I want us to make a hose reel for people who fuel their own machines: hauliers, farms, plant yards. Their hose lies on the ground and gets driven over. The reel should hold 10 m of 19 mm bore hose for diesel or oil and wind it back by itself, with no power at the site. It lives outdoors, held by four M10 bolts on a floor, a wall or a lorry bed, so the fitter must be able to choose which way the hose comes off. The inlet is G1 female, and the outlet G3/4 male for the customer's nozzle.

Pumps go up to 20 bar and we'll test every reel at 24. Nowhere should the reel have less flow area than a 14 mm bore. The hose has to stay out, within half a metre of where the user wants it, with nobody holding it and no lever to reach for. Pulling it right out should take under 150 N, yet it must still wind in the last metre with 25 N of nozzle and hose hanging on it. Count on two full pulls a day for ten years, and on somebody yanking the hose at the reel's mouth with 300 N downward or 200 N sideways. Fitters will put 150 N m on the supply joint. A mechanic must be able to change the seals without opening up whatever does the rewinding.

One man has to lift it, so 25 kg at most with the hose on. It has to fit behind a lorry cab: no more than 270 mm wide and 560 mm high. We'd sell 4,000 a year at a middling price. Remember what we are: a sheet-metal and turning shop. Our presses take nothing over 400 mm across, and we have no welding line, only a brazing torch.

---

**What the hose and the yard ask for**

The hose is a bought 19 x 27 mm braided nitrile fuel hose, antistatic, rated 20 bar. The load cases are:
- a tug of 300 N down or 200 N sideways at the rollers
- 150 N m from a wrench on the inlet
- 24 bar on test
- the spring's own torque, held on a latch
- 2 x 365 x 10 = 7,300 full pulls

**Fitting 10 m into 270 x 560 mm**

| Choice | Alternative | Why it loses |
|---|---|---|
| Hose in two layers | One layer | At 270 mm overall the flanges can stand 173 mm apart, room for six turns side by side. Each must then be 1.67 m long, so the coil is 558 mm across; with flanges round it and feet below, it is over the height limit. |
| Spring inside the drum | Spring case beside the spool | The case is 65.5 mm long, so the reel becomes 304 mm wide. Cut back to 270, it leaves 108 mm between flanges and the hose lies three deep. A smaller drum wins back height but needs more turns from the spring. |
| Two pedestals | One pedestal | At its waist a single plate, 134 x 3 mm, sees 200 N x 376 mm / 201 mm³ = 374 MPa from the sideways tug with the rollers turned to the top, over the steel's 355. Two share it: 187 MPa. |
| Swivel with a seal on each side of the port | One seal, closed end | Over a 25 mm bore, 24 bar pushes the joint apart with 1.2 kN. Two equal seals leave no thrust. |

The drum is 260 to 265 mm in diameter, with 141 mm between flanges. Two layers run at radii of 146.5 and 174 mm: 9.6 turns x 2π x 160 mm = 9.7 m. The 438 mm flange leaves 32 mm above a tight second layer, room for a careless rewind.

**Rewind: strong at the end, light at full stretch**

Two strips, 0.75 x 60 mm and 5.9 m long, are wound together half a turn apart, so their side pulls on the arbor cancel. Each has 4.4 coils when free and 9.5 slack in the case. Three turns of pre-tension make 12.5, and the hose's 9.6 turns make 22.1. They go solid at 23.

- Hose out: 2 x 210,000 x 2.11 x 2π x 17.7 / 5,900 = 16.7 N m.
- Hose in: the same with 8.1 turns, 7.6 N m.
- Mean stress with the hose out: 6 x 8,350 / (60 x 0.75²) = 1,480 MPa. The inner coils go higher, so the strip must be 1,700 MPa grade.

The springs live in a closed, greased case that forms the middle of the drum and is changed whole. The arbor is keyed to a fixed shaft, and two flats hold the shaft in the far pedestal. The 3 mm sheet there crushes at about 355 x 6 x 3 x 6 = 38 N m.

**Holding the hose without a lever**

A pawl on the far arm clicks over two sectors of four teeth. Ease back inside a sector and it jams as a strut. Pull on to the next gap and it stands up, free to lean the other way for the rewind. Its line of force passes 59 mm from the axis, so it carries 16.7 / 0.059 = 280 N. If the hose is let go, the spool can drop one tooth, at most 16.7 x 0.35 = 5.8 J. The pawl therefore turns on a bush with a 30 mm foot, which spreads the blow over the arm's sheet; 280 N only balances the spring, and to stop the spool within, say, 2 mm takes 5.8 / 0.002 = 2,900 N more, so the blow is far harder. Its force on stud and sheet must be worked out before release, and how far the sheet still gives has to be tested.

**Fuel path and supply joint**

Fuel enters a fixed stem, leaves by both mouths of a 14 mm cross hole into a brass swivel body, and follows a bent tube to the hose. The swivel floats on the stem and carries none of the spool's load. The stem's 41 mm hexagon sits in the near arm, so the wrench never loads the shaft. Its M10 tip screws into the shaft, so a tug on the supply can't draw it out of its seals.

**Choosing the way the hose leaves**

Four screws at 90° hold each arm, so the roller guide can be set in quarter turns. The guide reaches 238 mm from the axis; at 268 mm axis height it clears the floor by 30 mm when turned down. The rollers leave a 130 x 42 mm opening, and the 36 mm outlet coupling passes through. The hose stop, a 54 mm collar clamped on the coupling's sleeve, does not.

**Pieces for a shop that presses, spins and turns**

| Pieces | Material | Process and what it asks |
|---|---|---|
| Pedestals (3 mm), arms (2.5 mm) | S355 | Blank, press, pierce, powder coat; shallow beads with sloped walls |
| Guide bracket | S355, 2.5 mm | Laser, two folds, powder coat; window clear of the bends |
| Spool halves | DC01, 1.2 mm | Spun, since they exceed the presses; sloped wall, rolled rim |
| Spring case | DX51D galvanised, 1 mm | Cup drawn in one stroke, lid laser-cut |
| Case studs | C10C | Headed, threads rolled |
| Shaft, near hub, tie bars, stem, axles | 11SMnPb30 | Turned or sawn; zinc, the stem ground and nickel-plated |
| Far hub, arbor | 6061-T6 | Turned; sawn from an extrusion |
| Swivel, nipple, hose tail, pawl bush | Brass C360 | Turned |
| Gooseneck | Stainless 304 | Mandrel bend, polish, braze |
| Ratchet, pawl | S235, 5 mm | Laser, case-harden, zinc |
| Shaft spacer | S235 | Sawn from tube |
| Power springs | C100S+QT | Hook and coil hard strip |
| Pawl spring | Stainless 304 | Coiled |
| Rollers; corner blocks | HDPE; PA6 | Injection moulded |

Nothing is welded. The largest pressed blanks stay under the presses' 400 mm: the spring case's is √(259² + 4 x 259 x 65) = 367 mm across, and a pedestal's about 378 mm from foot corner to top. Bought in: hose and coupling, clamps, anchor clip, clamp collar for the hose stop, three sealed bearings (two 6805, one 6804), O-rings, key, pin and fasteners.

**Order of assembly**

1. Braze the gooseneck's ends; fit seals and gooseneck to the swivel.
2. Fill and close the spring case.
3. Join hubs, bearings and ratchet to the spool halves. Push the shaft through the case and bolt both halves on.
4. Add swivel and stem. Clamp the hose, strap it to the drum wall and wind it on.
5. Fit the far arm and pedestal, shaft nuts, tie bars and near side.
6. Give the spool three turns from slack and latch it, then bolt on the roller guide. Feed the hose through it and fit the coupling, with the hose stop already clamped on its sleeve.
7. Test pressure, hose conductivity and one full pull.

**Check against the brief**

| Target | Verdict |
|---|---|
| 10 m of 19 mm hose | Met, two layers |
| G1 in, G3/4 out, four M10 bolts | Met; slots 12 mm wide |
| Choice of hose direction | Met, quarter turns; the one toward the base needs an open edge beside the feet, since 30 mm is too little for the hose to turn in |
| 270 x 560 mm | Met with the guide sideways or down: 238 wide; 495 high. Missed with it turned up: the reel is 506, but the coupling, drawn in to the rollers, reaches 501 + 67 = 568. The buyer must be asked whether a cab needs that setting; if so, the guide must sit lower |
| 25 kg | About 21 kg estimated; to be weighed. A 2 mm spool would add about 2.4 kg |
| 20 bar, 24 on test | Missed at the hose joint; the rest to be tested. Gooseneck: 2.4 x 15.6 / (2 x 1.2) = 16 MPa. The wire-clamped hose joint is proved only by each reel's test; a crimped ferrule must replace the wires, and sample joints must hold 80 bar, four times the working pressure. It must be crimped before the gooseneck goes into the drum. Its size, and how the hose then gets out through the opening in the drum wall, have to be worked out: the next wrap lies 28.5 mm away and leaves 28.5 − 13.5 = 15 mm from the joint's middle, which the wires already fill |
| Area of a 14 mm bore (154 mm²) | Met: narrowest is the 15.6 mm bore, 191 mm² |
| Stays out within 0.5 m | Met: the widest gap between catches is 120°, 0.36 m on the second layer and 0.43 m if loose wraps lie at 204 mm radius |
| Pull under 150 N | (16.7 + about 1.2 seal drag) / 0.1465 = 122 N. Drawn square over a roller, the hose adds about 0.2 x 173 x 8 / 18 = 15 N, which leaves 13 N for friction between the spring's coils; to be tested |
| Winds in 25 N | (7.6 − 1.2) / 0.174 = 37 N before roller friction, and (7.6 − 1.2) / 0.204 = 31 N if loose wraps lie at 204 mm radius. A roller takes about 0.2 x 35 x 8 / 18 = 3 N of that, which leaves 28 N. Two turns of pre-tension would leave loose wraps only 24 N, so there are three, at the cost of a 122 N pull and 1,480 MPa in the strips. Friction between the coils may eat the 3 N to spare, and at 9.5 + 3 + 9.6 = 22.1 coils the strips are only 0.9 short of solid; both to be tested. If the rewind fails, it needs longer strips with a flatter torque, and a case to hold them |
| 7,300 pulls | To be tested; life depends on how much coiling stress remains |
| 300 N down, 200 N aside | Pedestals 187 MPa at the worst arm setting, long axle about 200 MPa. The arms' sideways bending relies on their turned edges; to be tested |
| 150 N m on the inlet | Met: about 214 MPa at the hexagon hole's corners, 940 N on each arm screw or 75 MPa on its hole, against the sheet's 355 |
| Seals without opening the rewind | Met: latch the spool and take the coupling off the hose, since its stop would catch at the rollers and keep three turns in the springs. Hold the spool by its flange, free the pawl and let the springs down by hand; then take off the near pedestal and arm, unscrew the stem |
| Life outdoors | Not shown: steel is painted or plated and the springs greased, but nothing seals the case's 34 mm holes round the shaft. Seals there must be worked out, then a salt-spray test |
| Middling price | Not costed |

Trade-offs I accept:
- The swivel rings are squeezed only 11%, to keep drag down.
- A third turn of pre-tension raises the strips' stress and shortens their life; with two, the rewind falls short when the wraps lie loose. The 7,300 pulls must still be proved, or the strips resized.

One hazard stays open. The reel has no valve of its own. The nozzle serves as one, and the hose end must be held whenever the nozzle is off. The hose stop, wider all round than the 42 mm between the rollers, keeps a bare end from whipping through them, but not from whipping up to them. The spool needs a brake that acts at speed, and the buyer must be asked about a shut-off valve at the inlet; neither is in the model yet.

The steps above and the model below still have the wire clamps. The crimped ferrule must replace them before any reel is released.

design.py (build123d, millimetres) builds the pieces and their assembly, and ends with product, the parts list, where each made piece names the folder of its shop programs. Its other words: bodies: what moves as one, the first standing still; joins: how the copies of a body hold; joints: a tree, each at 0 in the pose drawn; holds_by: the pair that keeps a setting, or hand, or load; stops: copies that meet at the end of a range; couples: gears, screws, belts and cables; followers: pushed along until they touch; springs: their two ends; cables: drawn only; order: each copy with the way it comes from, and how far; show: about six seconds of the product at work; stands: false if it is held, hung or bolted down; mounted: what a wall, door or bench holds; edge: stands at a table's edge; in_place: wound, tied or threaded where it sits; carries: the load of its use; yearly: how many are made in a year; spec: the ratings, loads, sizes and flows of such a product. Part 1 of 2:

FILE: design.py
"""Spring-rewind fuel hose reel: two pedestals, four-roller guide, swivel inlet, 10 m of 19 mm hose."""
from math import acos, asin, atan2, cos, degrees, hypot, pi, radians, sin, sqrt, tan

from build123d import *


M5_HOLE, M8_HOLE, M10_HOLE, M5_CORE = 5.5, 8.4, 11, 4.2

# Pedestals and tie bars
AXIS_Z, FRAME_Y = 268, 100
PED_T, PED_R, PED_BASE, PED_WAIST_Z, PED_TOE_Z = 3, 67, 114, 116, 6
FOOT_W, FOOT_BEND, FOOT_CORNER = 28, 3, 5
SLOT_X, SLOT_IN, SLOT_L, SLOT_W = 88, 16, 16, 12  # M10 floor bolts
BEAD_X, BEAD_Z0, BEAD_Z1, BEAD_W, BEAD_H, BEAD_SLOPE = 44, 45, 226, 14, 2, 35
INLET_HOLE, ARM_BOLT_R = 42, 40
TIE_X, TIE_Z, TIE_D, TIE_THREAD, TIE_STUD = 68, 20, 19, 10, 16

# Guide arms, about the axis
ARM_T, ARM_EDGE, ARM_EDGE_R = 2.5, 7, 5
ARM_PLAY, CLINCH_HOLE, STUD_HOLE = 0.4, 6.4, 8
ARM_ROOT, ARM_ROOT_R, ARM_TIP_R, ARM_BACK_R, ARM_BELLY_R = (6, -4), 68, 29, 480, 270
PANEL_BORDER, PANEL_DEPTH, PANEL_LOBE_R, PANEL_NOTCH, PANEL_NOTCH_R = 7.5, 5, 13, (60, 91), 16
PRESS_R = 1.5

# Roller guide
GUIDE_AT, GUIDE_TILT, GUIDE_BOLT_R, GUIDE_PIVOT_D = (165.5, 184), -4.5, 10, 6
GUIDE_T, GUIDE_BEND, GUIDE_H, GUIDE_REACH = 2.5, 2.5, 91, 48.5
EAR_STRAIGHT, EAR_R, EAR_BACK = 17, 26, 14
GUIDE_WINDOW, GUIDE_WINDOW_R = (142, 52), 8
BLOCK_Y, BLOCK_Z, BLOCK_W, BLOCK_H, BLOCK_DOME_R, BLOCK_DRAFT = 74, 30, 20, 22, 22, 1
BLOCK_WALL, BLOCK_BOSS_D, BLOCK_PILOT_D, BLOCK_PILOT_L, BLOCK_SCREW_HOLE = 2.8, 8, 3.5, 19, 4.5
AXLE_D, AXLE_H, AXLE_END, AXLE_PLAY, SOCKET_D = 8, 10.5, 4.5, 0.6, 8.3
ROLLER_D, ROLLER_BORE, ROLLER_SHORT, ROLLER_LONG, ROLLER_GAP, ROLLER_EDGE = 18, 8.3, 35, 54, 1, 0.6
PIN_DRAFT = 0.01

# Spool; its angles count from the gooseneck
SPOOL_TURN = -23
SPOOL_T, FLOOR_Y, FLANGE_Y, RIM_R, CURL_R, CURL_ANGLE = 1.2, 35, 70.6, 219, 4, 290
DISH_R, DISH_DRAFT, DISH_FILLET = 131.7, 1, 4
DRUM_BOLT_R, DRUM_BOLT_ANGLE = 120, 35.5
WINDOW_ANGLE, WINDOW_W, WINDOW_R0, WINDOW_R1, WINDOW_CORNER = -20.5, 100, 128, 163, 5.5
SPARE_R, SPARE_ANGLE, SPARE_D = 74, -32, 6
BAND_ANGLE, BAND_W, BAND_T, BAND_SPAN, BAND_SLOT_W, BAND_SLOT_D, BAND_SLOT_R = -65, 12, 0.7, 19, 2.5, 20, 125

# Barrel, which is the springs' closed case
BARREL_T, BARREL_R, BARREL_FILLET, BARREL_Y, BARREL_RIM_Y, BARREL_HOLE, LID_PLAY = 1, 130, 4, 31.5, 34, 34, 0.25
STUD_D, STUD_Y = 8, 46

# Hubs and shaft
HUB_D, HUB_BOLT_R, HUB_BORE, HUB_TAP_L, NEAR_HUB_L, NEAR_HUB_BORE = 60, 25, 29, 13, 5, 34
SPIGOT_D, SPIGOT_L, SPIGOT_PLAY = 40, 3, 0.4
NEAR_BEARING, FAR_BEARING = (25, 28.8, 29.2, 37, 7), (20, 23.8, 24.2, 32, 7)  # 6805 and 6804, sealed: bore, ring edges, outside, width
NEAR_SEAT_D, FAR_SEAT_D = NEAR_BEARING[3] - 0.02, FAR_BEARING[3] - 0.02  # N7, for outer rings that turn
SHAFT_D, END_D = NEAR_BEARING[0] - 0.01, FAR_BEARING[0] - 0.01  # g6, for inner rings that slide
SOCKET_BORE, SOCKET_L, SOCKET_TAP_L, SOCKET_DRILL_L = 16, 32, 48, 52
KEY_W, KEY_H, KEY_L, KEY_DEPTH, KEY_Y = 8, 7, 32, 4, 12  # DIN 6885 A
END_THREAD, END_PITCH, END_FLATS, END_Y, SPACER_D, SPACER_WALL = 20, 1.5, 16, 125, 24, 1.8

# Inlet: G1 female, ISO 228
INLET_D, INLET_Y, G1_D, G1_CORE, G1_PITCH, G1_DEPTH, INLET_DEPTH = 38, -108, 33.25, 30.5, 2.309, 18, 25

# Stem and swivel
STEM_HEX, STEM_BORE, STEM_FLOAT, PILOT_D, PILOT_L = 41, 17, 0.5, 15.94, 30
TIP_THREAD, TIP_PITCH, TIP_CORE, TIP_L, TIP_THREAD_L = 10, 1.5, 8.5, 15, 12.5  # M10, which screws into the shaft
JOURNAL_D, NECK_D, NECK_W, PORT_D = 24.92, 23.5, 14, 14
SWIVEL_Y, SWIVEL_L, SWIVEL_BORE, SWIVEL_FLOAT, GALLERY_D, GALLERY_W, DOG_D, DOG_DEPTH = -42, 35, 25, 1, 38, 14, 6.5, 4.5
SEAL_CORD, SEAL_GROOVE_D, SEAL_GROOVE_W, SEAL_OFFSET = 2.5, 29.35, 3.2, 10.6  # O-rings 25 x 2.5, squeezed 11%
G12_D, G12_CORE, G12_PITCH, G12_TAP_R, G12_FLOOR_R = 20.96, 19, 1.814, 19.5, 16.5  # the swivel's port: G1/2, ISO 228
NIPPLE_R, NIPPLE_D, NIPPLE_L, NIPPLE_THREAD, NIPPLE_LAP = 20.5, 22, 22, 14, 7

# Power springs and arbor
STRIP_T, STRIP_W, STRIP_BEND, STRIP_TAB, EYE_R, EYE_ANGLE = 0.75, 60, 4, 4, 4.5, 240
HALF_COILS, CROWDING, FREE_COILS = 25, 0.39, 4.4  # as fitted, the coils crowd toward the case; the free spiral is far wider than the case
GRIP_RISE = 1  # the first half coil hugs the arbor, and rises only so far as to pass over the other strip's hook
PRE_TURNS, WORK_TURNS = 3, 9.6  # from slack in the case to as drawn, and on from there until the hose is out
ARBOR_D, ARBOR_PLAY, NOTCH_W, NOTCH_DEPTH = 46, 0.3, 5, 8.5

# Latch
RATCHET_Y, RATCHET_T, RATCHET_HOLE, GAP_R, GULLET_R, TOOTH_R = 73.5, 5, 28, 53, 68, 71
TEETH, TOOTH_ANGLE, TOOTH_LAND, GULLET, HEEL_R, HEEL_ANGLE = 4, 20, 2, 2.5, 66, 5
PAWL_ANGLE, PIVOT_R, POST_R = 55, 84, 140
PAWL_L, PAWL_TIP_R, PAWL_HUB_R, PAWL_TAIL, PAWL_TAIL_R, PAWL_HOOK_D = 26, 2.4, 9.5, 16, 5, 3
BUSH_D, BUSH_PIN_D, BUSH_PLAY, PAWL_BORE = 18, 13, 0.4, 13.2
BUSH_FOOT_D, BUSH_FOOT_T, BUSH_CONE_H = 30, 3, 6
COIL_D, COIL_WIRE, COIL_FREE = 8, 0.8, 28

# Gooseneck and hose
NECK_TUBE_D, NECK_WALL, NECK_BEND_R, NECK_TANGENT, NECK_PAST = 18, 1.2, 38, -32, 18
BRAZE_D, BARB_D, BARB_ROOT_D, BARB_PITCH, BARBS, BARB_L, BARB_LAP = 18.1, 21.2, 19.7, 6, 5, 38, 26
HOSE_D, HOSE_BORE, HOSE_Y, LAYER_R, LAYER_STEP, WRAPS = 27, 19, 57, 146.5, 27.3, 4
LOOSE_AT, LOOSE_R, LEAVE_ANGLE, OUTLET_AT, OUTLET_LEAN = (-6, -30), 203.5, 20, (245, -138), 15
CLAMP_AT, CLAMP_WIRE, CLAMP_W = (-11, 7), 2, 6
CLAMP_TURN = 217
G34_D, OUTLET_BORE = 26.44, 16  # outlet: G3/4 male, ISO 228
STOP_BORE, STOP_D, STOP_L, STOP_SLIT = 30, 54, 15, 2  # hose stop; the rollers leave 42

INNER_Y = FRAME_Y - PED_T
EAR_Y = INNER_Y - PANEL_DEPTH - ARM_T
DISH_Y = FLOOR_Y + SPOOL_T
PORT_Z = HOSE_Y + SWIVEL_Y
HUB_L = RATCHET_Y - DISH_Y
SPIGOT_Y = DISH_Y - SPIGOT_L
CASE_Y = BARREL_Y - BARREL_T
SHAFT_Y, SHOULDER_Y, FLATS_Y = -SPIGOT_Y - NEAR_BEARING[4], RATCHET_Y - FAR_BEARING[4], INNER_Y - 1
HEX_Y, JOURNAL_Y = SWIVEL_Y - SWIVEL_L - SWIVEL_FLOAT, SHAFT_Y - STEM_FLOAT
TIP_Y = JOURNAL_Y + PILOT_L + TIP_L
BAND_Y = 2 * HOSE_Y * (NECK_TANGENT - BAND_ANGLE) / (360 * WRAPS) - HOSE_Y
NECK_BORE = NECK_TUBE_D - 2 * NECK_WALL
PAWL_SWING = degrees(acos((PIVOT_R**2 + PAWL_L**2 - GULLET_R**2) / (2 * PIVOT_R * PAWL_L)))
LATCH_ANGLE = PAWL_ANGLE - degrees(asin(PAWL_L * sin(radians(PAWL_SWING)) / GULLET_R))
ON_FLOOR = (Align.CENTER, Align.CENTER, Align.MIN)
HANGING = (Align.CENTER, Align.CENTER, Align.MAX)


def polar(r, angle):
    return Vector(r * cos(radians(angle)), r * sin(radians(angle)))


PIVOT, POST = polar(PIVOT_R, PAWL_ANGLE), polar(POST_R, PAWL_ANGLE)


def touching(a, b, r, side):
    """The circle of radius r that is tangent to the circles a and b. A circle is (centre, radius); a hollow one has a negative radius."""
    ra, rb, span = abs(r - a[1]), abs(r - b[1]), b[0] - a[0]
    along = (ra**2 - rb**2 + span.length**2) / (2 * span.length)
    return a[0] + span.normalized() * along + span.normalized().rotate(Axis.Z, 90) * side * sqrt(ra**2 - along**2), r


def rounded_outline(circles, inset=0):
    """The face inside a counter-clockwise chain of tangent circles."""
    ring = [(centre, r - inset) for centre, r in circles]
    meets = [a + (b - a) * (ra / (ra - rb)) for (a, ra), (b, rb) in zip(ring[-1:] + ring, ring)]
    with BuildSketch() as outline:
        with BuildLine():
            for (centre, r), start, end in zip(ring, meets, meets[1:] + meets[:1]):
                TangentArc(start, end, tangent=((start - centre) / r).rotate(Axis.Z, 90))
        make_face()
    return outline.sketch


def turned(profile):
    """A solid of revolution about z from (diameter, z) corners."""
    with BuildPart() as part:
        with BuildSketch(Plane.XZ):
            Polygon(*[(d / 2, z) for d, z in profile], align=None)
        revolve(axis=Axis.Z)
    return part.part


def tube(outside, bore, length):
    with BuildPart() as part:
        Cylinder(outside / 2, length, align=ON_FLOOR)
        Hole(bore / 2)
    return part.part


def level(part, z):
    return part.edges().filter_by(lambda e: all(abs((e @ u).Z - z) < 1e-4 for u in (0, 0.3, 1)))


# ---- Frame


def pedestal_form(depth):
    """All that lies more than depth behind the pedestal's outer face: plate, foot and U-shaped bead."""
    half = BEAD_W / 2 - depth * tan(radians(BEAD_SLOPE / 2))
    with BuildSketch(Plane.XY.offset(-depth)) as bead:
        with BuildLine():
            FilletPolyline((-BEAD_X, BEAD_Z1), (-BEAD_X, BEAD_Z0), (BEAD_X, BEAD_Z0), (BEAD_X, BEAD_Z1), radius=BEAD_W / 2 + 1)
            offset(amount=half)
        make_face()
    with BuildPart() as form:
        with Locations((0, depth, -depth)):
            Box(2 * PED_BASE + 40, AXIS_Z + PED_R + 20, FOOT_W + 20 - depth, align=(Align.CENTER, Align.MIN, Align.MAX))
        fillet(form.edges().filter_by(Axis.X).group_by(Axis.Z)[-1].sort_by(Axis.Y)[0], FOOT_BEND + PED_T - depth)
        extrude(bead.sketch, BEAD_H, dir=(0, 0, 1), taper=90 - BEAD_SLOPE)
        fillet(level(form, BEAD_H - depth), PRESS_R + PED_T - depth)
        fillet(form.faces().filter_by(Plane.XY).sort_by(SortBy.AREA)[-2].inner_wires()[0].edges(), PRESS_R + depth)
    return form.part


def pedestal_outline():
    with BuildSketch() as outline:
        side = [(PED_BASE, 0), (PED_BASE, PED_TOE_Z), (PED_R, PED_WAIST_Z), (PED_R, AXIS_Z)]
        Polygon(*side, *[(-x, y) for x, y in reversed(side)], align=None)
        with Locations((0, AXIS_Z)):
            Circle(PED_R)
    return outline.sketch


def pedestal_holes(far):
    """(x, z, diameter) of the round holes in a pedestal's plate."""
    holes = [(x, TIE_Z, M10_HOLE) for x in (-TIE_X, TIE_X)]
    holes += [(p.X, AXIS_Z + p.Y, M5_HOLE) for p in (polar(ARM_BOLT_R, a) for a in range(0, 360, 90))]
    return holes + ([] if far else [(0, AXIS_Z, INLET_HOLE)])


def shaft_hole():
    """The far pedestal's hole, which holds the shaft by its flats."""
    with BuildSketch() as hole:
        with Locations((0, AXIS_Z)):
            Circle(END_THREAD / 2 + 0.2)
            Rectangle(2 * END_THREAD, END_FLATS + 0.4, mode=Mode.INTERSECT)
    return hole.sketch


def make_pedestal(far=False):
    with BuildPart() as part:
        add(pedestal_form(0))
        add(pedestal_form(PED_T), mode=Mode.SUBTRACT)
        extrude(pedestal_outline(), 2 * FOOT_W, both=True, mode=Mode.INTERSECT)
        with BuildSketch(Plane.XZ):
            RectangleRounded(2 * PED_BASE, 2 * FOOT_W, FOOT_CORNER)
        extrude(amount=-2 * AXIS_Z, mode=Mode.INTERSECT)
        with BuildSketch(Plane.XZ):
            with Locations((-SLOT_X, -SLOT_IN), (SLOT_X, -SLOT_IN)):
                SlotOverall(SLOT_L, SLOT_W)
        extrude(amount=-PED_T, mode=Mode.SUBTRACT)
        for x, z, d in pedestal_holes(far):
            with Locations((x, z)):
                Hole(d / 2, PED_T)
        if far:
            extrude(shaft_hole(), PED_T, both=True, mode=Mode.SUBTRACT)
    return part.part


def make_far_pedestal():
    return make_pedestal(far=True)


def make_tie_bar():
    end = INNER_Y + TIE_STUD
    half = [(TIE_D, INNER_Y - 0.5), (TIE_D - 1, INNER_Y), (TIE_THREAD, INNER_Y), (TIE_THREAD, end - 1), (TIE_THREAD - 2, end), (0, end)]
    return turned([(d, -z) for d, z in reversed(half)] + half)


def arm_circles():
    """The chains of tangent circles of the arm's edge and of its sunk panel."""
    root, tip, notch = (Vector(ARM_ROOT), ARM_ROOT_R), (Vector(GUIDE_AT), ARM_TIP_R), (Vector(PANEL_NOTCH), -PANEL_NOTCH_R)
    edge = [touching(root, tip, -ARM_BELLY_R, -1), tip, touching(root, tip, ARM_BACK_R, -1)]
    panel = [(centre, r - PANEL_BORDER) for centre, r in edge]
    return [root, *edge], [*panel, touching(notch, panel[2], PANEL_LOBE_R, 1), notch, touching(notch, panel[0], PANEL_LOBE_R, 1)]


def arm_form(depth):
    """All that lies more than depth behind the arm's outer face: turned edge and sunk panel."""
    edge, panel = arm_circles()
    with BuildPart() as form:
        extrude(Pos(0, 0, -depth) * rounded_outline(edge, depth), 20 - depth, dir=(0, 0, -1))
        fillet(level(form, -depth), ARM_EDGE_R - depth)
        mouth = rounded_outline(panel, -depth * tan(pi / 8))
        extrude(Pos(0, 0, -depth) * mouth.face().__neg__(), PANEL_DEPTH, taper=45, mode=Mode.SUBTRACT)
        fillet(form.faces().filter_by(Plane.XY).sort_by(Axis.Z)[-1].inner_wires()[0].edges(), PRESS_R + ARM_T - depth)
        fillet(level(form, -depth - PANEL_DEPTH), PRESS_R + depth)
    return form.part


def arm_holes(far):
    """The far arm turns on the shaft's spacer, and takes press nuts, so that it is screwed on from outside. It carries the pawl, which so keeps its place to the guide."""
    holes = [(Vector(GUIDE_AT), GUIDE_PIVOT_D)] + [(Vector(GUIDE_AT) + polar(GUIDE_BOLT_R, GUIDE_TILT + a), M5_HOLE) for a in range(0, 360, 120)]
    holes += [(polar(ARM_BOLT_R, a), CLINCH_HOLE if far else M5_HOLE) for a in range(0, 360, 90)]
    return holes + ([(Vector(), SPACER_D + 2 * ARM_PLAY), (PIVOT, STUD_HOLE), (POST, M5_HOLE)] if far else [])


def stem_hole():
    """The near arm's hole, which holds the stem by its hexagon while the supply is screwed in."""
    with BuildSketch() as hole:
        RegularPolygon((STEM_HEX + ARM_PLAY) / 2, 6, major_radius=False)
        fillet(hole.vertices(), 0.5)
    return hole.sketch


def make_arm(far=False):
    with BuildPart() as part:
        add(arm_form(0))
        add(arm_form(ARM_T), mode=Mode.SUBTRACT)
        with BuildSketch(Plane.XY.offset(-ARM_EDGE)):
            add(rounded_outline(arm_circles()[0], -1))
            add(rounded_outline(arm_circles()[0], ARM_T + 1), mode=Mode.SUBTRACT)
        extrude(amount=-20, mode=Mode.SUBTRACT)
        for centre, d in arm_holes(far):
            with Locations(centre):
                Hole(d / 2, 10)
        if not far:
            extrude(stem_hole(), ARM_T, both=True, mode=Mode.SUBTRACT)
    return part.part


def make_far_arm():
    return mirror(make_arm(far=True), Plane.YZ)


# ---- Roller guide


def ear_outline():
    """An ear of the bracket, about its pivot; x points to the rollers."""
    with BuildSketch() as ear:
        corner, centre = Vector(GUIDE_REACH - EAR_STRAIGHT, GUIDE_H / 2), Vector(EAR_R - EAR_BACK, 0)
        reach = corner - centre
        touch = centre + polar(EAR_R, degrees(atan2(reach.Y, reach.X) + acos(EAR_R / reach.length)))
        with BuildLine():
            Polyline(touch, corner, (GUIDE_REACH, corner.Y), (GUIDE_REACH, -corner.Y), (corner.X, -corner.Y), (touch.X, -touch.Y))
            ThreePointArc((touch.X, -touch.Y), (-EAR_BACK, 0), touch)
        make_face()
        Circle(GUIDE_PIVOT_D / 2, mode=Mode.SUBTRACT)
        with PolarLocations(GUIDE_BOLT_R, 3):
            Circle(M5_HOLE / 2, mode=Mode.SUBTRACT)
    return ear.sketch


def bracket_cutouts():
    with BuildSketch() as cutouts:
        RectangleRounded(*GUIDE_WINDOW, GUIDE_WINDOW_R)
        with GridLocations(2 * BLOCK_Y, 2 * BLOCK_Z, 2, 2):
            Circle(BLOCK_SCREW_HOLE / 2)
    return cutouts.sketch


def make_guide_bracket():
    with BuildPart() as part:
        with BuildSketch():
            RectangleRounded(2 * GUIDE_REACH, 2 * EAR_Y, GUIDE_BEND + GUIDE_T)
            RectangleRounded(2 * (GUIDE_REACH - GUIDE_T), 2 * (EAR_Y - GUIDE_T), GUIDE_BEND, mode=Mode.SUBTRACT)
        extrude(amount=GUIDE_H, both=True)
        extrude(Plane.XZ * ear_outline(), FRAME_Y, both=True, mode=Mode.INTERSECT)
        extrude(Plane.YZ * bracket_cutouts(), GUIDE_REACH, mode=Mode.SUBTRACT)
    return part.part


def block_form(depth):
    """The corner block's domed body, depth inside its skin."""
    with BuildPart() as form:
        with BuildSketch():
            RectangleRounded(BLOCK_W - 2 * depth, BLOCK_W - 2 * depth, 1 if depth else 2)
        extrude(amount=BLOCK_H, taper=BLOCK_DRAFT)
        with Locations((0, 0, BLOCK_H - BLOCK_DOME_R)):
            Sphere(BLOCK_DOME_R - depth, rotation=(0, 90, 0), mode=Mode.INTERSECT)
    return form.part


def block_core():
    """The hollow under the corner block, round its screw boss, and the screw's pilot hole."""
    with BuildPart() as core:
        add(block_form(BLOCK_WALL))
        Cone(BLOCK_BOSS_D / 2, BLOCK_BOSS_D / 2 + BLOCK_H * tan(radians(BLOCK_DRAFT)), BLOCK_H, align=ON_FLOOR, mode=Mode.SUBTRACT)
        fillet(core.faces().filter_by(GeomType.SPHERE).edges(), 0.6)
        Cone(BLOCK_PILOT_D / 2, BLOCK_PILOT_D / 2 - BLOCK_PILOT_L * PIN_DRAFT, BLOCK_PILOT_L, align=ON_FLOOR)
    return core.part


def make_corner_block():
    with BuildPart() as part:
        add(block_form(0))
        add(block_core(), mode=Mode.SUBTRACT)
        with Locations(*[Plane((way * AXLE_END + Vector(0, 0, AXLE_H)), z_dir=way) for way in (Vector(1, 0), Vector(0, 1))]):
            Cylinder(SOCKET_D / 2, BLOCK_W, align=ON_FLOOR, mode=Mode.SUBTRACT)
    return part.part


def axle(span):
    with BuildPart() as part:
        Cylinder(AXLE_D / 2, 2 * (span - AXLE_END) - AXLE_PLAY)
    return part.part


def make_long_axle():
    return axle(BLOCK_Y)


def make_short_axle():
    return axle(BLOCK_Z)

def roller(length):
    with BuildPart() as part:
        Cylinder(ROLLER_D / 2, length)
        fillet(part.edges().filter_by(GeomType.CIRCLE), ROLLER_EDGE)
        with Locations(Plane.XY, Plane.YX):
            Cone(ROLLER_BORE / 2, ROLLER_BORE / 2 + length * PIN_DRAFT, length, align=ON_FLOOR, mode=Mode.SUBTRACT)
    return part.part


def make_long_roller():
    return roller(ROLLER_LONG)


def make_short_roller():
    return roller(ROLLER_SHORT)


# ---- Spool


def dish_line(depth):
    """The spool half's section from the axis to the end of its rolled rim, depth outside its hose side."""
    high, slope = FLANGE_Y - FLOOR_Y, DISH_DRAFT / (FLANGE_Y - FLOOR_Y)
    wall = DISH_R - depth * (hypot(1, slope) - slope)
    with BuildLine() as line:
        FilletPolyline((0, depth), (wall, depth), (wall + DISH_DRAFT, high + depth), (RIM_R - CURL_R, high + depth), radius=(DISH_FILLET + SPOOL_T - depth, DISH_FILLET + depth))
        CenterArc((RIM_R - CURL_R, high + CURL_R), CURL_R - depth, -90, CURL_ANGLE)
    return line.wire()

def spool_holes(far):
    holes = [(Vector(), SPIGOT_D + SPIGOT_PLAY)] + [(polar(HUB_BOLT_R, a), M5_HOLE) for a in range(45, 360, 90)]
    holes += [(polar(DRUM_BOLT_R, a + DRUM_BOLT_ANGLE * (-1 if far else 1)), M5_HOLE) for a in range(0, 360, 90)]
    return holes + ([] if far else [(polar(SPARE_R, SPARE_ANGLE), SPARE_D)])


def hose_window():
    with BuildSketch() as window:
        Circle(WINDOW_R1)
        Circle(WINDOW_R0, mode=Mode.SUBTRACT)
        Rectangle(RIM_R, WINDOW_W, align=(Align.MIN, Align.CENTER), mode=Mode.INTERSECT)
        fillet(window.vertices(), WINDOW_CORNER)
    return Rot(0, 0, WINDOW_ANGLE) * window.sketch


BAND_SLOTS = [polar(BAND_SLOT_R, BAND_ANGLE) + (0, 0, side * BAND_SPAN / 2 - BAND_Y - FLOOR_Y) for side in (-1, 1)]


def make_spool_half(far=False):
    inner, outer = dish_line(0), dish_line(SPOOL_T)
    with BuildPart() as part:
        with BuildSketch(Plane.XZ):
            with BuildLine():
                add([inner, outer])
                for end in (0, 1):
                    Line(inner @ end, outer @ end)
            make_face()
        revolve(axis=Axis.Z)
        for centre, d in spool_holes(far):
            with Locations(centre):
                Hole(d / 2, 2 * SPOOL_T)
        if not far:
            extrude(hose_window(), FLANGE_Y, mode=Mode.SUBTRACT)
            with Locations(*BAND_SLOTS):  # for the hose's anchor band
                Cylinder(BAND_SLOT_D / 2, BAND_SLOT_W, mode=Mode.SUBTRACT)
    return part.part


def make_far_spool_half():
    return make_spool_half(far=True)


def barrel_form(depth):
    """All that lies more than depth inside the barrel's outer face."""
    with BuildPart() as form:
        with Locations((0, 0, -depth)):
            Cylinder(BARREL_R - depth, 3 * FLOOR_Y - depth, align=HANGING)
        fillet(level(form, -depth), BARREL_FILLET + BARREL_T - depth)
    return form.part


def barrel_holes():
    return [(Vector(), BARREL_HOLE)] + [(polar(DRUM_BOLT_R, a), M5_HOLE) for a in range(0, 360, 90)]


def make_barrel():
    """The middle of the drum. With lid, studs and its own nuts it is a closed, greased case, which is changed whole, springs and arbor inside."""
    with BuildPart() as part:
        add(barrel_form(0))
        add(barrel_form(BARREL_T), mode=Mode.SUBTRACT)
        split(bisect_by=Plane.XY.offset(-BARREL_Y - BARREL_RIM_Y))
        for centre, d in barrel_holes():
            with Locations(centre):
                Hole(d / 2, BARREL_T)
    return part.part


def lid_outline():
    with BuildSketch() as outline:
        Circle(BARREL_R - BARREL_T - LID_PLAY)
        for centre, d in barrel_holes():
            with Locations(centre):
                Circle(d / 2, mode=Mode.SUBTRACT)
    return outline.sketch


def make_barrel_lid():
    with BuildPart() as part:
        extrude(lid_outline(), BARREL_T)
    return part.part


def make_drum_stud():
    """Its shoulders space the barrel's floor and lid, a spring's eye hangs between them, and its M5 ends take the spool halves."""
    half = [(STUD_D, CASE_Y), (5, CASE_Y), (5, STUD_Y), (0, STUD_Y)]
    return turned([(d, -z) for d, z in reversed(half)] + half)


def hub_profile(length, bore):
    """A hub from its outer face, round the outside and the spigot, into the seat of a 6805 bearing, which is pressed in to the shoulder."""
    seat = NEAR_BEARING[4] - SPIGOT_L
    return [(HUB_D - 1, length), (HUB_D, length - 0.5), (HUB_D, 0.5), (HUB_D - 1, 0), (SPIGOT_D, 0), (SPIGOT_D, 0.5 - SPIGOT_L), (SPIGOT_D - 1, -SPIGOT_L),
            (NEAR_SEAT_D + 0.8, -SPIGOT_L), (NEAR_SEAT_D, 0.4 - SPIGOT_L), (NEAR_SEAT_D, seat), (bore, seat)]


def make_near_hub():
    with BuildPart() as part:
        add(turned(hub_profile(NEAR_HUB_L, NEAR_HUB_BORE) + [(NEAR_HUB_BORE, NEAR_HUB_L)]))
        with PolarLocations(HUB_BOLT_R, 4, 45):  # M5
            Hole(2.5)
    return part.part


def make_far_hub():
    """A bearing at each end. The ratchet shuts the outer one in, which locates the spool; the other two float on the shaft."""
    seat = HUB_L - FAR_BEARING[4]
    with BuildPart() as part:
        add(turned(hub_profile(HUB_L, HUB_BORE) + [(HUB_BORE, seat), (FAR_SEAT_D, seat), (FAR_SEAT_D, HUB_L - 0.5), (FAR_SEAT_D + 1, HUB_L)]))
        with PolarLocations(HUB_BOLT_R, 4, 45):  # M5 from both ends
            Hole(M5_CORE / 2)
            with Locations((0, 0, 0), (0, 0, HUB_L - HUB_TAP_L)):
                Cylinder(2.5, HUB_TAP_L, align=ON_FLOOR, mode=Mode.SUBTRACT)
    return part.part


def make_shaft():
    """Stands still: a socket and a tapped hole for the stem, bearing seats, a keyseat for the arbor, and a threaded end with two flats."""
    floor, tapped, drilled, cone = SHAFT_Y + SOCKET_L, SHAFT_Y + SOCKET_TAP_L, SHAFT_Y + SOCKET_DRILL_L, tan(radians(20)) / 2
    outside = [(SHAFT_D - 1, SHAFT_Y), (SHAFT_D, SHAFT_Y + 0.5), (SHAFT_D, SHOULDER_Y - 0.7), (SHAFT_D - 1.4, SHOULDER_Y), (END_D, SHOULDER_Y), (END_D, END_Y - 1), (END_D - 2, END_Y), (0, END_Y)]
    inside = [(0, drilled + TIP_CORE * cone), (TIP_CORE, drilled), (TIP_CORE, tapped), (TIP_THREAD, tapped), (TIP_THREAD, floor + (SOCKET_BORE - TIP_THREAD) * cone),
              (SOCKET_BORE, floor), (SOCKET_BORE, SHAFT_Y)]
    with BuildPart() as part:
        add(turned(outside + inside))
        with BuildSketch(Plane.YZ.offset(SHAFT_D / 2 - KEY_DEPTH)):
            with Locations((0, KEY_Y)):
                SlotOverall(KEY_L, KEY_W, 90)
        extrude(amount=KEY_H, mode=Mode.SUBTRACT)
        with Locations((0, 0, FLATS_Y)), PolarLocations(END_FLATS / 2, 2):
            Box(END_D, END_D, END_Y - FLATS_Y, align=(Align.MIN, Align.CENTER, Align.MIN), mode=Mode.SUBTRACT)
    return part.part


def make_shaft_spacer():
    return tube(SPACER_D, SPACER_D - 2 * SPACER_WALL, INNER_Y - RATCHET_Y)


# ---- Swivel


def stem_profile(stock=0):
    """From the threaded tip to the hexagon; stock is left on the two diameters that are ground."""
    pilot, journal, end = PILOT_D + stock, JOURNAL_D + stock, JOURNAL_Y + PILOT_L
    neck = [(journal, NECK_W / 2 + 1), (NECK_D, NECK_W / 2 - 1), (NECK_D, 1 - NECK_W / 2), (journal, -NECK_W / 2 - 1)]
    tip = [(TIP_THREAD - 2, TIP_Y), (TIP_THREAD, TIP_Y - 1), (TIP_THREAD, end)]
    return [*tip, (PILOT_D - 2, end), (pilot, end - 1 - stock / 2), (pilot, JOURNAL_Y), (JOURNAL_D - 1.5, JOURNAL_Y), (journal, JOURNAL_Y - 1.5 - stock),
            *[(d, z - HOSE_Y) for d, z in neck], (journal, HEX_Y)]


def make_inlet_stem():
    """Stands still and carries the shaft's near end on its pilot. Its tip screws into the shaft, so that a tug on the supply can't draw it out of the seals,
    and the near arm locks it by the hexagon. With the near side of the frame off, it unscrews and bares both seals."""
    floor = PORT_D / 2 - HOSE_Y
    inlet = [(INLET_D, HEX_Y), (INLET_D, INLET_Y + 0.5), (INLET_D - 1, INLET_Y), (G1_D, INLET_Y), (G1_D, INLET_Y + G1_DEPTH), (G1_CORE, INLET_Y + G1_DEPTH),
             (G1_CORE, INLET_Y + INLET_DEPTH), (STEM_BORE, INLET_Y + INLET_DEPTH), (STEM_BORE, floor), (0, floor + STEM_BORE / 2 * tan(radians(20))), (0, TIP_Y)]
    with BuildPart() as part:
        add(turned(stem_profile() + inlet))
        with BuildSketch(Plane.XY.offset(-INNER_Y)):
            RegularPolygon(STEM_HEX / 2, 6, major_radius=False)
            Circle(INLET_D / 2, mode=Mode.SUBTRACT)
        extrude(amount=INNER_Y + HEX_Y)
        with Locations((0, 0, -HOSE_Y)):
            Cylinder(PORT_D / 2, INLET_D, rotation=(0, 90, 0), mode=Mode.SUBTRACT)
    return part.part


def make_swivel_body():
    """Floats on the stem and bears none of the spool's load. An O-ring on each side of the gallery leaves the pressure no end thrust.
    The tips of the near hub's screws turn it by four loose holes, and keep it off the hub, so that a leak at either end drips out in the open."""
    with BuildPart() as part:
        add(turned([(HUB_D - 1, 0), (HUB_D, 0.5), (HUB_D, SWIVEL_L - 0.5), (HUB_D - 1, SWIVEL_L), (SWIVEL_BORE + 2, SWIVEL_L), (SWIVEL_BORE, SWIVEL_L - 1), (SWIVEL_BORE, 0)]))
        with Locations((0, 0, PORT_Z)):
            Cylinder(GALLERY_D / 2, GALLERY_W, mode=Mode.SUBTRACT)
            with Locations((0, 0, -SEAL_OFFSET), (0, 0, SEAL_OFFSET)):
                Cylinder(SEAL_GROOVE_D / 2, SEAL_GROOVE_W, mode=Mode.SUBTRACT)
        with Locations(Plane((HUB_D / 2, 0, PORT_Z), z_dir=(1, 0, 0))):
            CounterBoreHole(G12_CORE / 2, G12_D / 2, HUB_D / 2 - G12_TAP_R, HUB_D / 2 - G12_FLOOR_R)
        with PolarLocations(HUB_BOLT_R, 4, 45):
            add(turned([(0, 0), (DOG_D, 0), (DOG_D, DOG_DEPTH), (0, DOG_DEPTH + 0.3 * DOG_D)]), mode=Mode.SUBTRACT)
    return part.part


# ---- Power springs


def arbor_section():
    """A bore with a keyway, and a notch with a round nose for each spring's inner hook."""
    r = ARBOR_D / 2
    with BuildSketch() as hole:
        Circle((NEAR_BEARING[0] + ARBOR_PLAY) / 2)
        Rectangle(KEY_W + ARBOR_PLAY, NEAR_BEARING[0] / 2 - KEY_DEPTH + KEY_H + ARBOR_PLAY, align=(Align.CENTER, Align.MIN))
    with BuildSketch() as notch:
        with PolarLocations(0, 2), Locations((r - NOTCH_DEPTH, STRIP_BEND)):
            Rectangle(2 * NOTCH_DEPTH, NOTCH_W, align=(Align.MIN, Align.MIN))
    with BuildSketch() as section:
        Circle(r)
        add(notch.sketch, mode=Mode.SUBTRACT)
        fillet(section.vertices().filter_by(lambda v: abs(abs(v.Y) - STRIP_BEND) < 1e-6 and abs(v.X) > r - 1), STRIP_BEND)
        add(Rot(0, 0, -SPOOL_TURN - DRUM_BOLT_ANGLE) * hole.sketch, mode=Mode.SUBTRACT)
    return section.sketch


def make_arbor():
    with BuildPart() as part:
        extrude(arbor_section(), STRIP_W / 2, both=True)
    return part.part


def spring_bends():
    """(angle, radius) of the strip's middle line from the arbor outward: hook, a half turn on the arbor, half turns that grow by ever smaller steps, and the eye, which is bent the other way."""
    first, last = (ARBOR_D + STRIP_T) / 2, DRUM_BOLT_R - EYE_R
    reach = [first, first + GRIP_RISE] + [first + (last - first) * u * (1 + CROWDING * (1 - u)) for u in (k / HALF_COILS for k in range(2, HALF_COILS + 1))]
    return [(90, STRIP_BEND + STRIP_T / 2), *[(180, (a + b) / 2) for a, b in zip(reach, reach[1:])], (-EYE_ANGLE, EYE_R)]


SPRING_START = Vector(ARBOR_D / 2 - STRIP_BEND - STRIP_TAB, STRIP_BEND + STRIP_T / 2)


def make_power_spring():
    """One of two strips, wound together half a turn apart. Slack in the case each has 9.5 coils, as drawn 12.5, and solid on the arbor 23.
    The pair gives 7.6 N m as drawn (44 N on the hose), and 16.7 N m (114 N) after the hose's WORK_TURNS."""
    with BuildPart() as part:
        with BuildSketch():
            with BuildLine():
                for side in (-STRIP_T / 2, STRIP_T / 2):
                    edge = PolarLine(SPRING_START + (0, side), STRIP_TAB, 0)
                    for angle, r in spring_bends():
                        edge = JernArc(edge @ 1, edge % 1, r + side * (1 if angle > 0 else -1), -angle)
                    ends = [edge @ 1] if side < 0 else ends + [edge @ 1]
                Line(*ends)
                Line(SPRING_START - (0, STRIP_T / 2), SPRING_START + (0, STRIP_T / 2))
            make_face()
        extrude(amount=STRIP_W / 2, both=True)
    return part.part


# ---- Latch


def ratchet_outline():
    """Two sectors of teeth whose faces stand square to the pawl. In the gaps between them the pawl stands up, and so can lean the other way for the rewind.
    A short heel backs the last gullet. The anchor band is so placed that the pull on the last of the hose carries this heel past the pawl."""
    lean = PAWL_SWING + PAWL_ANGLE - LATCH_ANGLE
    face, back = Vector(GULLET_R, 0) + polar(GULLET, 180 + lean), Vector(GULLET_R, 0) + polar(GULLET, 172)
    up = polar(1, lean - 90)
    tip = face + up * (sqrt(TOOTH_R**2 - face.length**2 + face.dot(up) ** 2) - face.dot(up))
    land = tip.rotate(Axis.Z, -TOOTH_LAND)
    with BuildSketch() as outline:
        with BuildLine():
            for sector in (0, 180):
                gullets = [LATCH_ANGLE - SPOOL_TURN + sector + (k - TEETH + 1) * TOOTH_ANGLE for k in range(TEETH)]
                start, end = gullets[0] - TOOTH_ANGLE, gullets[-1] + 3 * HEEL_ANGLE
                at = polar(GAP_R, start)
                for a in gullets:
                    Polyline(at, *[p.rotate(Axis.Z, a) for p in (land, tip, face)])
                    at = RadiusArc(face.rotate(Axis.Z, a), back.rotate(Axis.Z, a), GULLET) @ 1
                Polyline(at, polar(HEEL_R, a + HEEL_ANGLE), polar(GAP_R, end))
                RadiusArc(polar(GAP_R, end), polar(GAP_R, start + 180), -GAP_R)
        make_face()
        Circle(RATCHET_HOLE / 2, mode=Mode.SUBTRACT)
        with PolarLocations(HUB_BOLT_R, 4, 45):
            Circle(M5_HOLE / 2, mode=Mode.SUBTRACT)
    return outline.sketch


def make_ratchet():
    with BuildPart() as part:
        extrude(ratchet_outline(), RATCHET_T)
    return part.part


def pawl_outline():
    hub, tip, tail = (Vector(), PAWL_HUB_R), (Vector(0, PAWL_L), PAWL_TIP_R), (Vector(0, -PAWL_TAIL), PAWL_TAIL_R)
    flank = -300
    with BuildSketch() as outline:
        add(rounded_outline([hub, touching(hub, tip, flank, -1), tip, touching(hub, tip, flank, 1), hub, touching(hub, tail, flank, -1), tail, touching(hub, tail, flank, 1)]))
        Circle(PAWL_BORE / 2, mode=Mode.SUBTRACT)
        with Locations(tail[0]):
            Circle(PAWL_HOOK_D / 2, mode=Mode.SUBTRACT)
    return outline.sketch


def make_pawl():
    with BuildPart() as part:
        extrude(pawl_outline(), RATCHET_T)
    return part.part


BUSH_SHOULDER = INNER_Y - ARM_T - RATCHET_Y - RATCHET_T - BUSH_PLAY / 2
BUSH_L = BUSH_SHOULDER + RATCHET_T + BUSH_PLAY


def make_pawl_bush():
    """Stands the pawl off the arm. Its wide foot spreads the blow over the sheet when the hose is let go and the spool drops on to the pawl."""
    foot = [(M8_HOLE, 0), (BUSH_FOOT_D, 0), (BUSH_FOOT_D, BUSH_FOOT_T), (BUSH_D, BUSH_FOOT_T + BUSH_CONE_H)]
    return turned(foot + [(BUSH_D, BUSH_SHOULDER), (BUSH_PIN_D, BUSH_SHOULDER), (BUSH_PIN_D, BUSH_L), (M8_HOLE, BUSH_L)])


PAWL_HOOK = PIVOT + polar(PAWL_TAIL, PAWL_ANGLE + PAWL_SWING)
COIL_WAY = (POST - PAWL_HOOK).normalized()
COIL_FROM, COIL_TO = PAWL_HOOK + COIL_WAY * PAWL_HOOK_D / 2, POST - COIL_WAY * 2.5


def make_pawl_spring():
    return tube(COIL_D, COIL_D - 2 * COIL_WIRE, (COIL_TO - COIL_FROM).length)


# ---- Gooseneck and hose

NECK_TURN = 90 - NECK_TANGENT
NECK_START, NECK_END = NIPPLE_R + NIPPLE_L - NIPPLE_LAP, NECK_PAST - BARB_L + BARB_LAP
NECK_REACH = (LAYER_R - NECK_BEND_R * (1 - sin(radians(NECK_TANGENT)))) / cos(radians(NECK_TANGENT))
NECK_BEFORE = -NECK_REACH * sin(radians(NECK_TANGENT)) - NECK_BEND_R * cos(radians(NECK_TANGENT))
HOSE_SEAT = Plane(polar(LAYER_R, NECK_TANGENT), x_dir=polar(1, NECK_TANGENT), z_dir=polar(1, NECK_TANGENT - 90))


def make_gooseneck():
    with BuildPart() as part:
        with BuildLine() as path:
            leg = Line((NECK_START, 0), (NECK_REACH, 0))
            bend = JernArc(leg @ 1, (1, 0), NECK_BEND_R, -NECK_TURN)
            PolarLine(bend @ 1, NECK_BEFORE + NECK_END, -NECK_TURN)
        with BuildSketch(Plane.YZ.offset(NECK_START)):
            Circle(NECK_TUBE_D / 2)
            Circle(NECK_BORE / 2, mode=Mode.SUBTRACT)
        sweep(path=path.line)
    return part.part


def make_pipe_nipple():
    """Brazed on the gooseneck, and then screwed into the swivel body with thread sealant, which lets it stop at any angle."""
    lap = NIPPLE_L - NIPPLE_LAP
    return turned([(NECK_BORE, 0), (G12_D - 2, 0), (G12_D, 1), (G12_D, NIPPLE_THREAD), (NIPPLE_D, NIPPLE_THREAD + 0.5), (NIPPLE_D, NIPPLE_L), (BRAZE_D, NIPPLE_L), (BRAZE_D, lap), (NECK_BORE, lap)])


def barb_profile():
    """From the tail's root to its tip."""
    crests = [BARB_L - k * BARB_PITCH for k in range(BARBS, 0, -1)]
    return [(BARB_ROOT_D, 0), *[corner for z in crests for corner in ((BARB_ROOT_D, z), (BARB_D, z), (BARB_D, z + 0.4), (BARB_ROOT_D, z + BARB_PITCH - 1.5))], (BARB_ROOT_D, BARB_L)]


def make_hose_barb():
    """A serrated tail, brazed on the gooseneck's end up to a shoulder. It stretches the hose all along, and each of the clamps' four wires lies behind a barb."""
    return turned(barb_profile() + [(NECK_BORE, BARB_L), (NECK_BORE, BARB_LAP), (BRAZE_D, BARB_LAP), (BRAZE_D, 0)])


def hose_path():
    """Four tight wraps across the drum, then a climb at the far flange to the top of the second layer."""
    turns = WRAPS + (SPOOL_TURN + NECK_TANGENT - 90) % 360 / 360
    points, count = [HOSE_SEAT.from_local_coords((0, 0, NECK_PAST))], round(16 * turns)
    for t in (turns * k / count for k in range(1, count + 1)):
        climb = min(max(4 * (t - WRAPS), 0), 1)
        points.append(polar(LAYER_R + LAYER_STEP * climb, NECK_TANGENT - 360 * t) - (0, 0, 2 * HOSE_Y * min(t / WRAPS, 1)))
    with BuildLine() as path:
        Line(HOSE_SEAT.from_local_coords((0, 0, 1 - NECK_BEFORE)), points[0])
        Spline(*points, tangents=(HOSE_SEAT.z_dir, polar(1, -SPOOL_TURN)), tangent_scalars=(1, 1))
    return path.wire()


def make_hose():
    """The inner 4.3 m of the hose."""
    # Its wraps keep one radius, though the middle ones sink 3 mm on to the barrel
    path = hose_path()
    with BuildPart() as part:
        with BuildSketch(HOSE_SEAT.offset(1 - NECK_BEFORE)):
            Circle(HOSE_D / 2)
            Circle(HOSE_BORE / 2, mode=Mode.SUBTRACT)
        sweep(path=path, is_frenet=True)
    return part.part

# ---- Bought parts


def make_hose_clamp():
    """Two turns of wire, drawn tight by a screw, which is turned behind the hose into the dish, clear of the wraps."""
    r = (HOSE_D + CLAMP_WIRE) / 2 - 0.5
    with BuildPart() as part:
        with Locations((0, 0, -CLAMP_W / 2), (0, 0, CLAMP_W / 2)):
            Torus(r, CLAMP_WIRE / 2)
        with Locations((HOSE_D / 2, 0, 0)):
            with Locations((0, -3), (0, 3)):
                Box(6, 2, CLAMP_W + CLAMP_WIRE, align=(Align.MIN, Align.CENTER, Align.CENTER))
            with Locations((3, 0)):
                Cylinder(2, 16, rotation=(90, 0, 0))
    return part.part


def make_anchor_band():
    """A worm-drive clip round the hose and the strip of dish wall between two slots. It takes the pull when the hose runs out; its screw lies in the dish."""
    under = LAYER_R - DISH_R + SPOOL_T - 0.35
    with BuildSketch() as loop:
        Circle(HOSE_D / 2 - 0.5)
        with Locations((-under, 0)):
            Rectangle(1, BAND_SPAN - 1.5, align=(Align.MIN, Align.CENTER))
        make_hull()
    with BuildPart() as part:
        extrude(offset(loop.sketch, BAND_T, mode=Mode.PRIVATE) - loop.sketch, BAND_W / 2, both=True)
        with Locations(Plane((-under - 4.8, 0, 0), z_dir=(0, 1, 0))):
            Cylinder(4.5, 14)
            add(hexagon(7, 7, 12))
    return part.part

def hexagon(flats, z0, z1, lead=30):
    """A hexagon with its corners turned off at both ends."""
    cut = flats * (1 / cos(pi / 6) - 1) / 2 * tan(radians(lead))
    with BuildPart() as part:
        with BuildSketch(Plane.XY.offset(z0)):
            RegularPolygon(flats / 2, 6, major_radius=False)
        extrude(amount=z1 - z0)
        add(turned([(0, z0), (flats - 0.2, z0), (flats * 1.17, z0 + cut), (flats * 1.17, z1 - cut), (flats - 0.2, z1), (0, z1)]), mode=Mode.INTERSECT)
    return part.part


def make_coupling():
    """Screw-together hose coupling: sleeve, swivel nut and G3/4 nipple. The sleeve's end is round, for the hose stop."""
    with BuildPart() as part:
        add(hexagon(31, -10, 31))
        add(turned([(0, 0), (STOP_BORE, 0), (STOP_BORE, STOP_L), (36, STOP_L), (36, 31), (0, 31)]), mode=Mode.INTERSECT)
        add(turned([(0, 31), (26, 31), (26, 51), (23.5, 51), (23.5, 54), (G34_D, 54), (G34_D, 65.5), (G34_D - 3, 67), (0, 67)]))
        add(hexagon(29, 37, 43.5))
        add(hexagon(29, 45, 51))
        Cylinder(HOSE_D / 2, 28, align=ON_FLOOR, mode=Mode.SUBTRACT)
        Hole(OUTLET_BORE / 2)
    return part.part


STOP_SCREW = Plane((20.5, 5, STOP_L / 2), z_dir=(0, 1, 0))  # the seat of its head


def make_hose_stop():
    """A slit collar, clamped on the round end of the coupling's sleeve and backed by its hexagon. It is too wide for the rollers."""
    with BuildPart() as part:
        add(tube(STOP_D, STOP_BORE, STOP_L))
        Box(STOP_D, STOP_SLIT, STOP_L, align=(Align.MIN, Align.CENTER, Align.MIN), mode=Mode.SUBTRACT)
        with Locations(STOP_SCREW):  # M6
            Cylinder(3, STOP_D, mode=Mode.SUBTRACT)
            Cylinder(3.3, 5, align=HANGING, mode=Mode.SUBTRACT)
            Cylinder(5.25, STOP_D / 2, align=ON_FLOOR, mode=Mode.SUBTRACT)
    return part.part


def make_o_ring(bore, cord):
    with BuildPart() as part:
        Torus((bore + cord) / 2, cord / 2)
    return part.part


def make_key():
    with BuildPart() as part:
        with BuildSketch():
            SlotOverall(KEY_L, KEY_W, 90)
        extrude(amount=KEY_H)
    return part.part


def make_pawl_pin():
    """Its ridges bite in the pawl; the spring hooks in its neck."""
    d, neck = PAWL_HOOK_D, RATCHET_T + COIL_D / 2
    with BuildPart() as part:
        add(turned([(0, 0), (d, 0), (d, neck - 0.5), (d / 2, neck - 0.5), (d / 2, neck + 0.5), (d, neck + 0.5), (d, 12), (0, 12)]))
        with PolarLocations(d / 2 - 0.26, 6):  # the ridges as driven in; they stand 0.12 proud as sold
            Cylinder(0.3, RATCHET_T, align=ON_FLOOR)
    return part.part


def make_nut(d, flats, height, collar=0):
    with BuildPart() as part:
        add(hexagon(flats, 0, height))
        if collar:
            add(turned([(0, height), (0.94 * flats, height), (0.94 * flats, height + collar / 2), (0.8 * flats, height + collar), (0, height + collar)]))
        Hole(d / 2)
    return part.part


def make_bolt(d, length, flats, height):
    with BuildPart() as part:
        add(hexagon(flats, 0, height))
        add(turned([(0, 0), (0, -length), (d - 1.2, -length), (d, 0.6 - length), (d, 0)]))
    return part.part


def make_tapping_screw(d, length, head, height):
    with BuildPart() as part:
        add(turned([(0, -length), (0.2 * d, -length), (d, 0.8 * d - length), (d, 0), (head, 0), (head, height), (0, height)]))
        fillet(level(part, height), height * 0.6)
        with Locations((0, 0, height)), PolarLocations(0, 2, 0, 180):
            Box(head / 2, d / 5, height, mode=Mode.SUBTRACT)
    return part.part


def make_cap_screw(length, d=5):
    """M5 or M6."""
    head = 1.5 * d + 1
    with BuildPart() as part:
        add(turned([(0, -length), (d - 1.2, -length), (d, 0.6 - length), (d, 0), (head, 0), (head, 0.9 * d), (head - 0.8, d), (0, d)]))
        with BuildSketch(Plane.XY.offset(d)):
            RegularPolygon((d - 1) / 2, 6, major_radius=False)
        extrude(amount=-d / 2, mode=Mode.SUBTRACT)
    return part.part


def make_button_screw(length):
    """M5."""
    with BuildPart() as part:
        add(turned([(0, -length), (3.8, -length), (5, 0.6 - length), (5, 0), (9.5, 0), (9.5, 0.4), (8.6, 1.1), (3.8, 2.75), (0, 2.75)]))
        with BuildSketch(Plane.XY.offset(2.75)):
            RegularPolygon(1.5, 6, major_radius=False)
        extrude(amount=-1.5, mode=Mode.SUBTRACT)
    return part.part


def make_press_nut():
    """M5."""
    return turned([(5, -0.9), (CLINCH_HOLE, -0.9), (CLINCH_HOLE, 0), (8.7, 0), (8.7, 2), (5, 2)])


def make_press_stud(d, length):
    return turned([(0, 0), (d, 0), (d, length - 0.6), (d - 1.2, length), (0, length)])


# ---- Places


def front(y, at=(0, 0), turn=0):
    """At y, with z toward the inlet side; at is measured from the spool's axis."""
    at = Vector(at)
    return Pos(at.X, y, AXIS_Z + at.Y) * Rot(90, 0, 0) * Rot(0, 0, turn)


def back(y, at=(0, 0), turn=0):
    return front(y, at, turn) * Rot(0, 180, 0)


def outward(side, y, at):
    return front(-y, at) if side < 0 else back(y, at)


SIDES = (-1, 1)
ARM_BOLTS = [polar(ARM_BOLT_R, a) for a in range(0, 360, 90)]
GUIDE_BOLTS = [(side, Vector(GUIDE_AT) + polar(GUIDE_BOLT_R, GUIDE_TILT + a)) for side in SIDES for a in range(0, 360, 120)]
TIES = [(x, TIE_Z - AXIS_Z) for x in (-TIE_X, TIE_X)]
DRUM_BOLTS = [polar(DRUM_BOLT_R, SPOOL_TURN + DRUM_BOLT_ANGLE + a) for a in range(0, 360, 90)]
HUB_BOLTS = [polar(HUB_BOLT_R, SPOOL_TURN + a) for a in range(45, 360, 90)]
LATCH_Y, COIL_Y, BUSH_Y = RATCHET_Y + RATCHET_T / 2, RATCHET_Y + RATCHET_T + COIL_D / 2, INNER_Y - ARM_T
GUIDE = Pos(GUIDE_AT[0], 0, AXIS_Z + GUIDE_AT[1]) * Rot(0, -GUIDE_TILT, 0)
FACE = GUIDE * Plane.YZ.offset(GUIDE_REACH).location
BLOCKS = [FACE * Pos(u * BLOCK_Y, v * BLOCK_Z) * Rot(0, 0, 90 * k) for k, (u, v) in enumerate([(-1, -1), (1, -1), (1, 1), (-1, 1)])]
LONG_AXLES = [FACE * Pos(0, v * BLOCK_Z, AXLE_H) * Rot(0, 90, 0) for v in SIDES]
SHORT_AXLES = [FACE * Pos(u * BLOCK_Y, 0, AXLE_H) * Rot(-90, 0, 0) for u in SIDES]
SHORT_ROLLERS = [place * Pos(0, 0, u * ((ROLLER_LONG + ROLLER_SHORT) / 2 + ROLLER_GAP)) for place in LONG_AXLES for u in SIDES]
SHORT_ROLLERS += [place * Pos(0, 0, (BLOCK_W + ROLLER_SHORT) / 2 - BLOCK_Z) for place in SHORT_AXLES]
NECK = front(-HOSE_Y, turn=SPOOL_TURN)
BAND = front(BAND_Y, polar(LAYER_R, SPOOL_TURN + BAND_ANGLE), SPOOL_TURN + BAND_ANGLE) * Rot(90, 0, 0) * Rot(0, 0, -degrees(DISH_DRAFT / (FLANGE_Y - FLOOR_Y)))
SHAFT = back(0, turn=-90)
SPRINGS = [front(0, turn=SPOOL_TURN + DRUM_BOLT_ANGLE + a) for a in (0, 180)]
OUTLET = front(-HOSE_Y, OUTLET_AT, OUTLET_LEAN) * Rot(90, 0, 0)

if __name__ == "__main__":
    nut5, thin_nut5, washer5, nut10 = make_nut(5, 8, 4.7, 1.5), make_nut(5, 8, 2.5), tube(10, 5.3, 1), make_nut(10, 16, 8.4, 3)
    tie_bar, block, long_axle, short_axle = make_tie_bar(), make_corner_block(), make_long_axle(), make_short_axle()
    long_roller, short_roller, stud, clamp = make_long_roller(), make_short_roller(), make_drum_stud(), make_hose_clamp()
    block_screw, guide_screw, seal = make_tapping_screw(4.2, 16, 8, 3.5), make_cap_screw(14), make_o_ring(SWIVEL_BORE, SEAL_CORD)
    screw5, far_arm_screw, hub_screw, press_nut = make_cap_screw(16), make_cap_screw(12), make_button_screw(12), make_press_nut()
    power_spring, shaft_nut = make_power_spring(), make_nut(END_THREAD, 30, 10)
    inner_ring, outer_ring = tube(NEAR_BEARING[1], NEAR_BEARING[0], NEAR_BEARING[4]), tube(NEAR_BEARING[3], NEAR_BEARING[2], NEAR_BEARING[4])
    assembly = Compound(children=[
        front(-FRAME_Y, (0, -AXIS_Z)) * make_pedestal(),  # Near pedestal-1
        back(FRAME_Y, (0, -AXIS_Z)) * make_far_pedestal(),  # Far pedestal-1
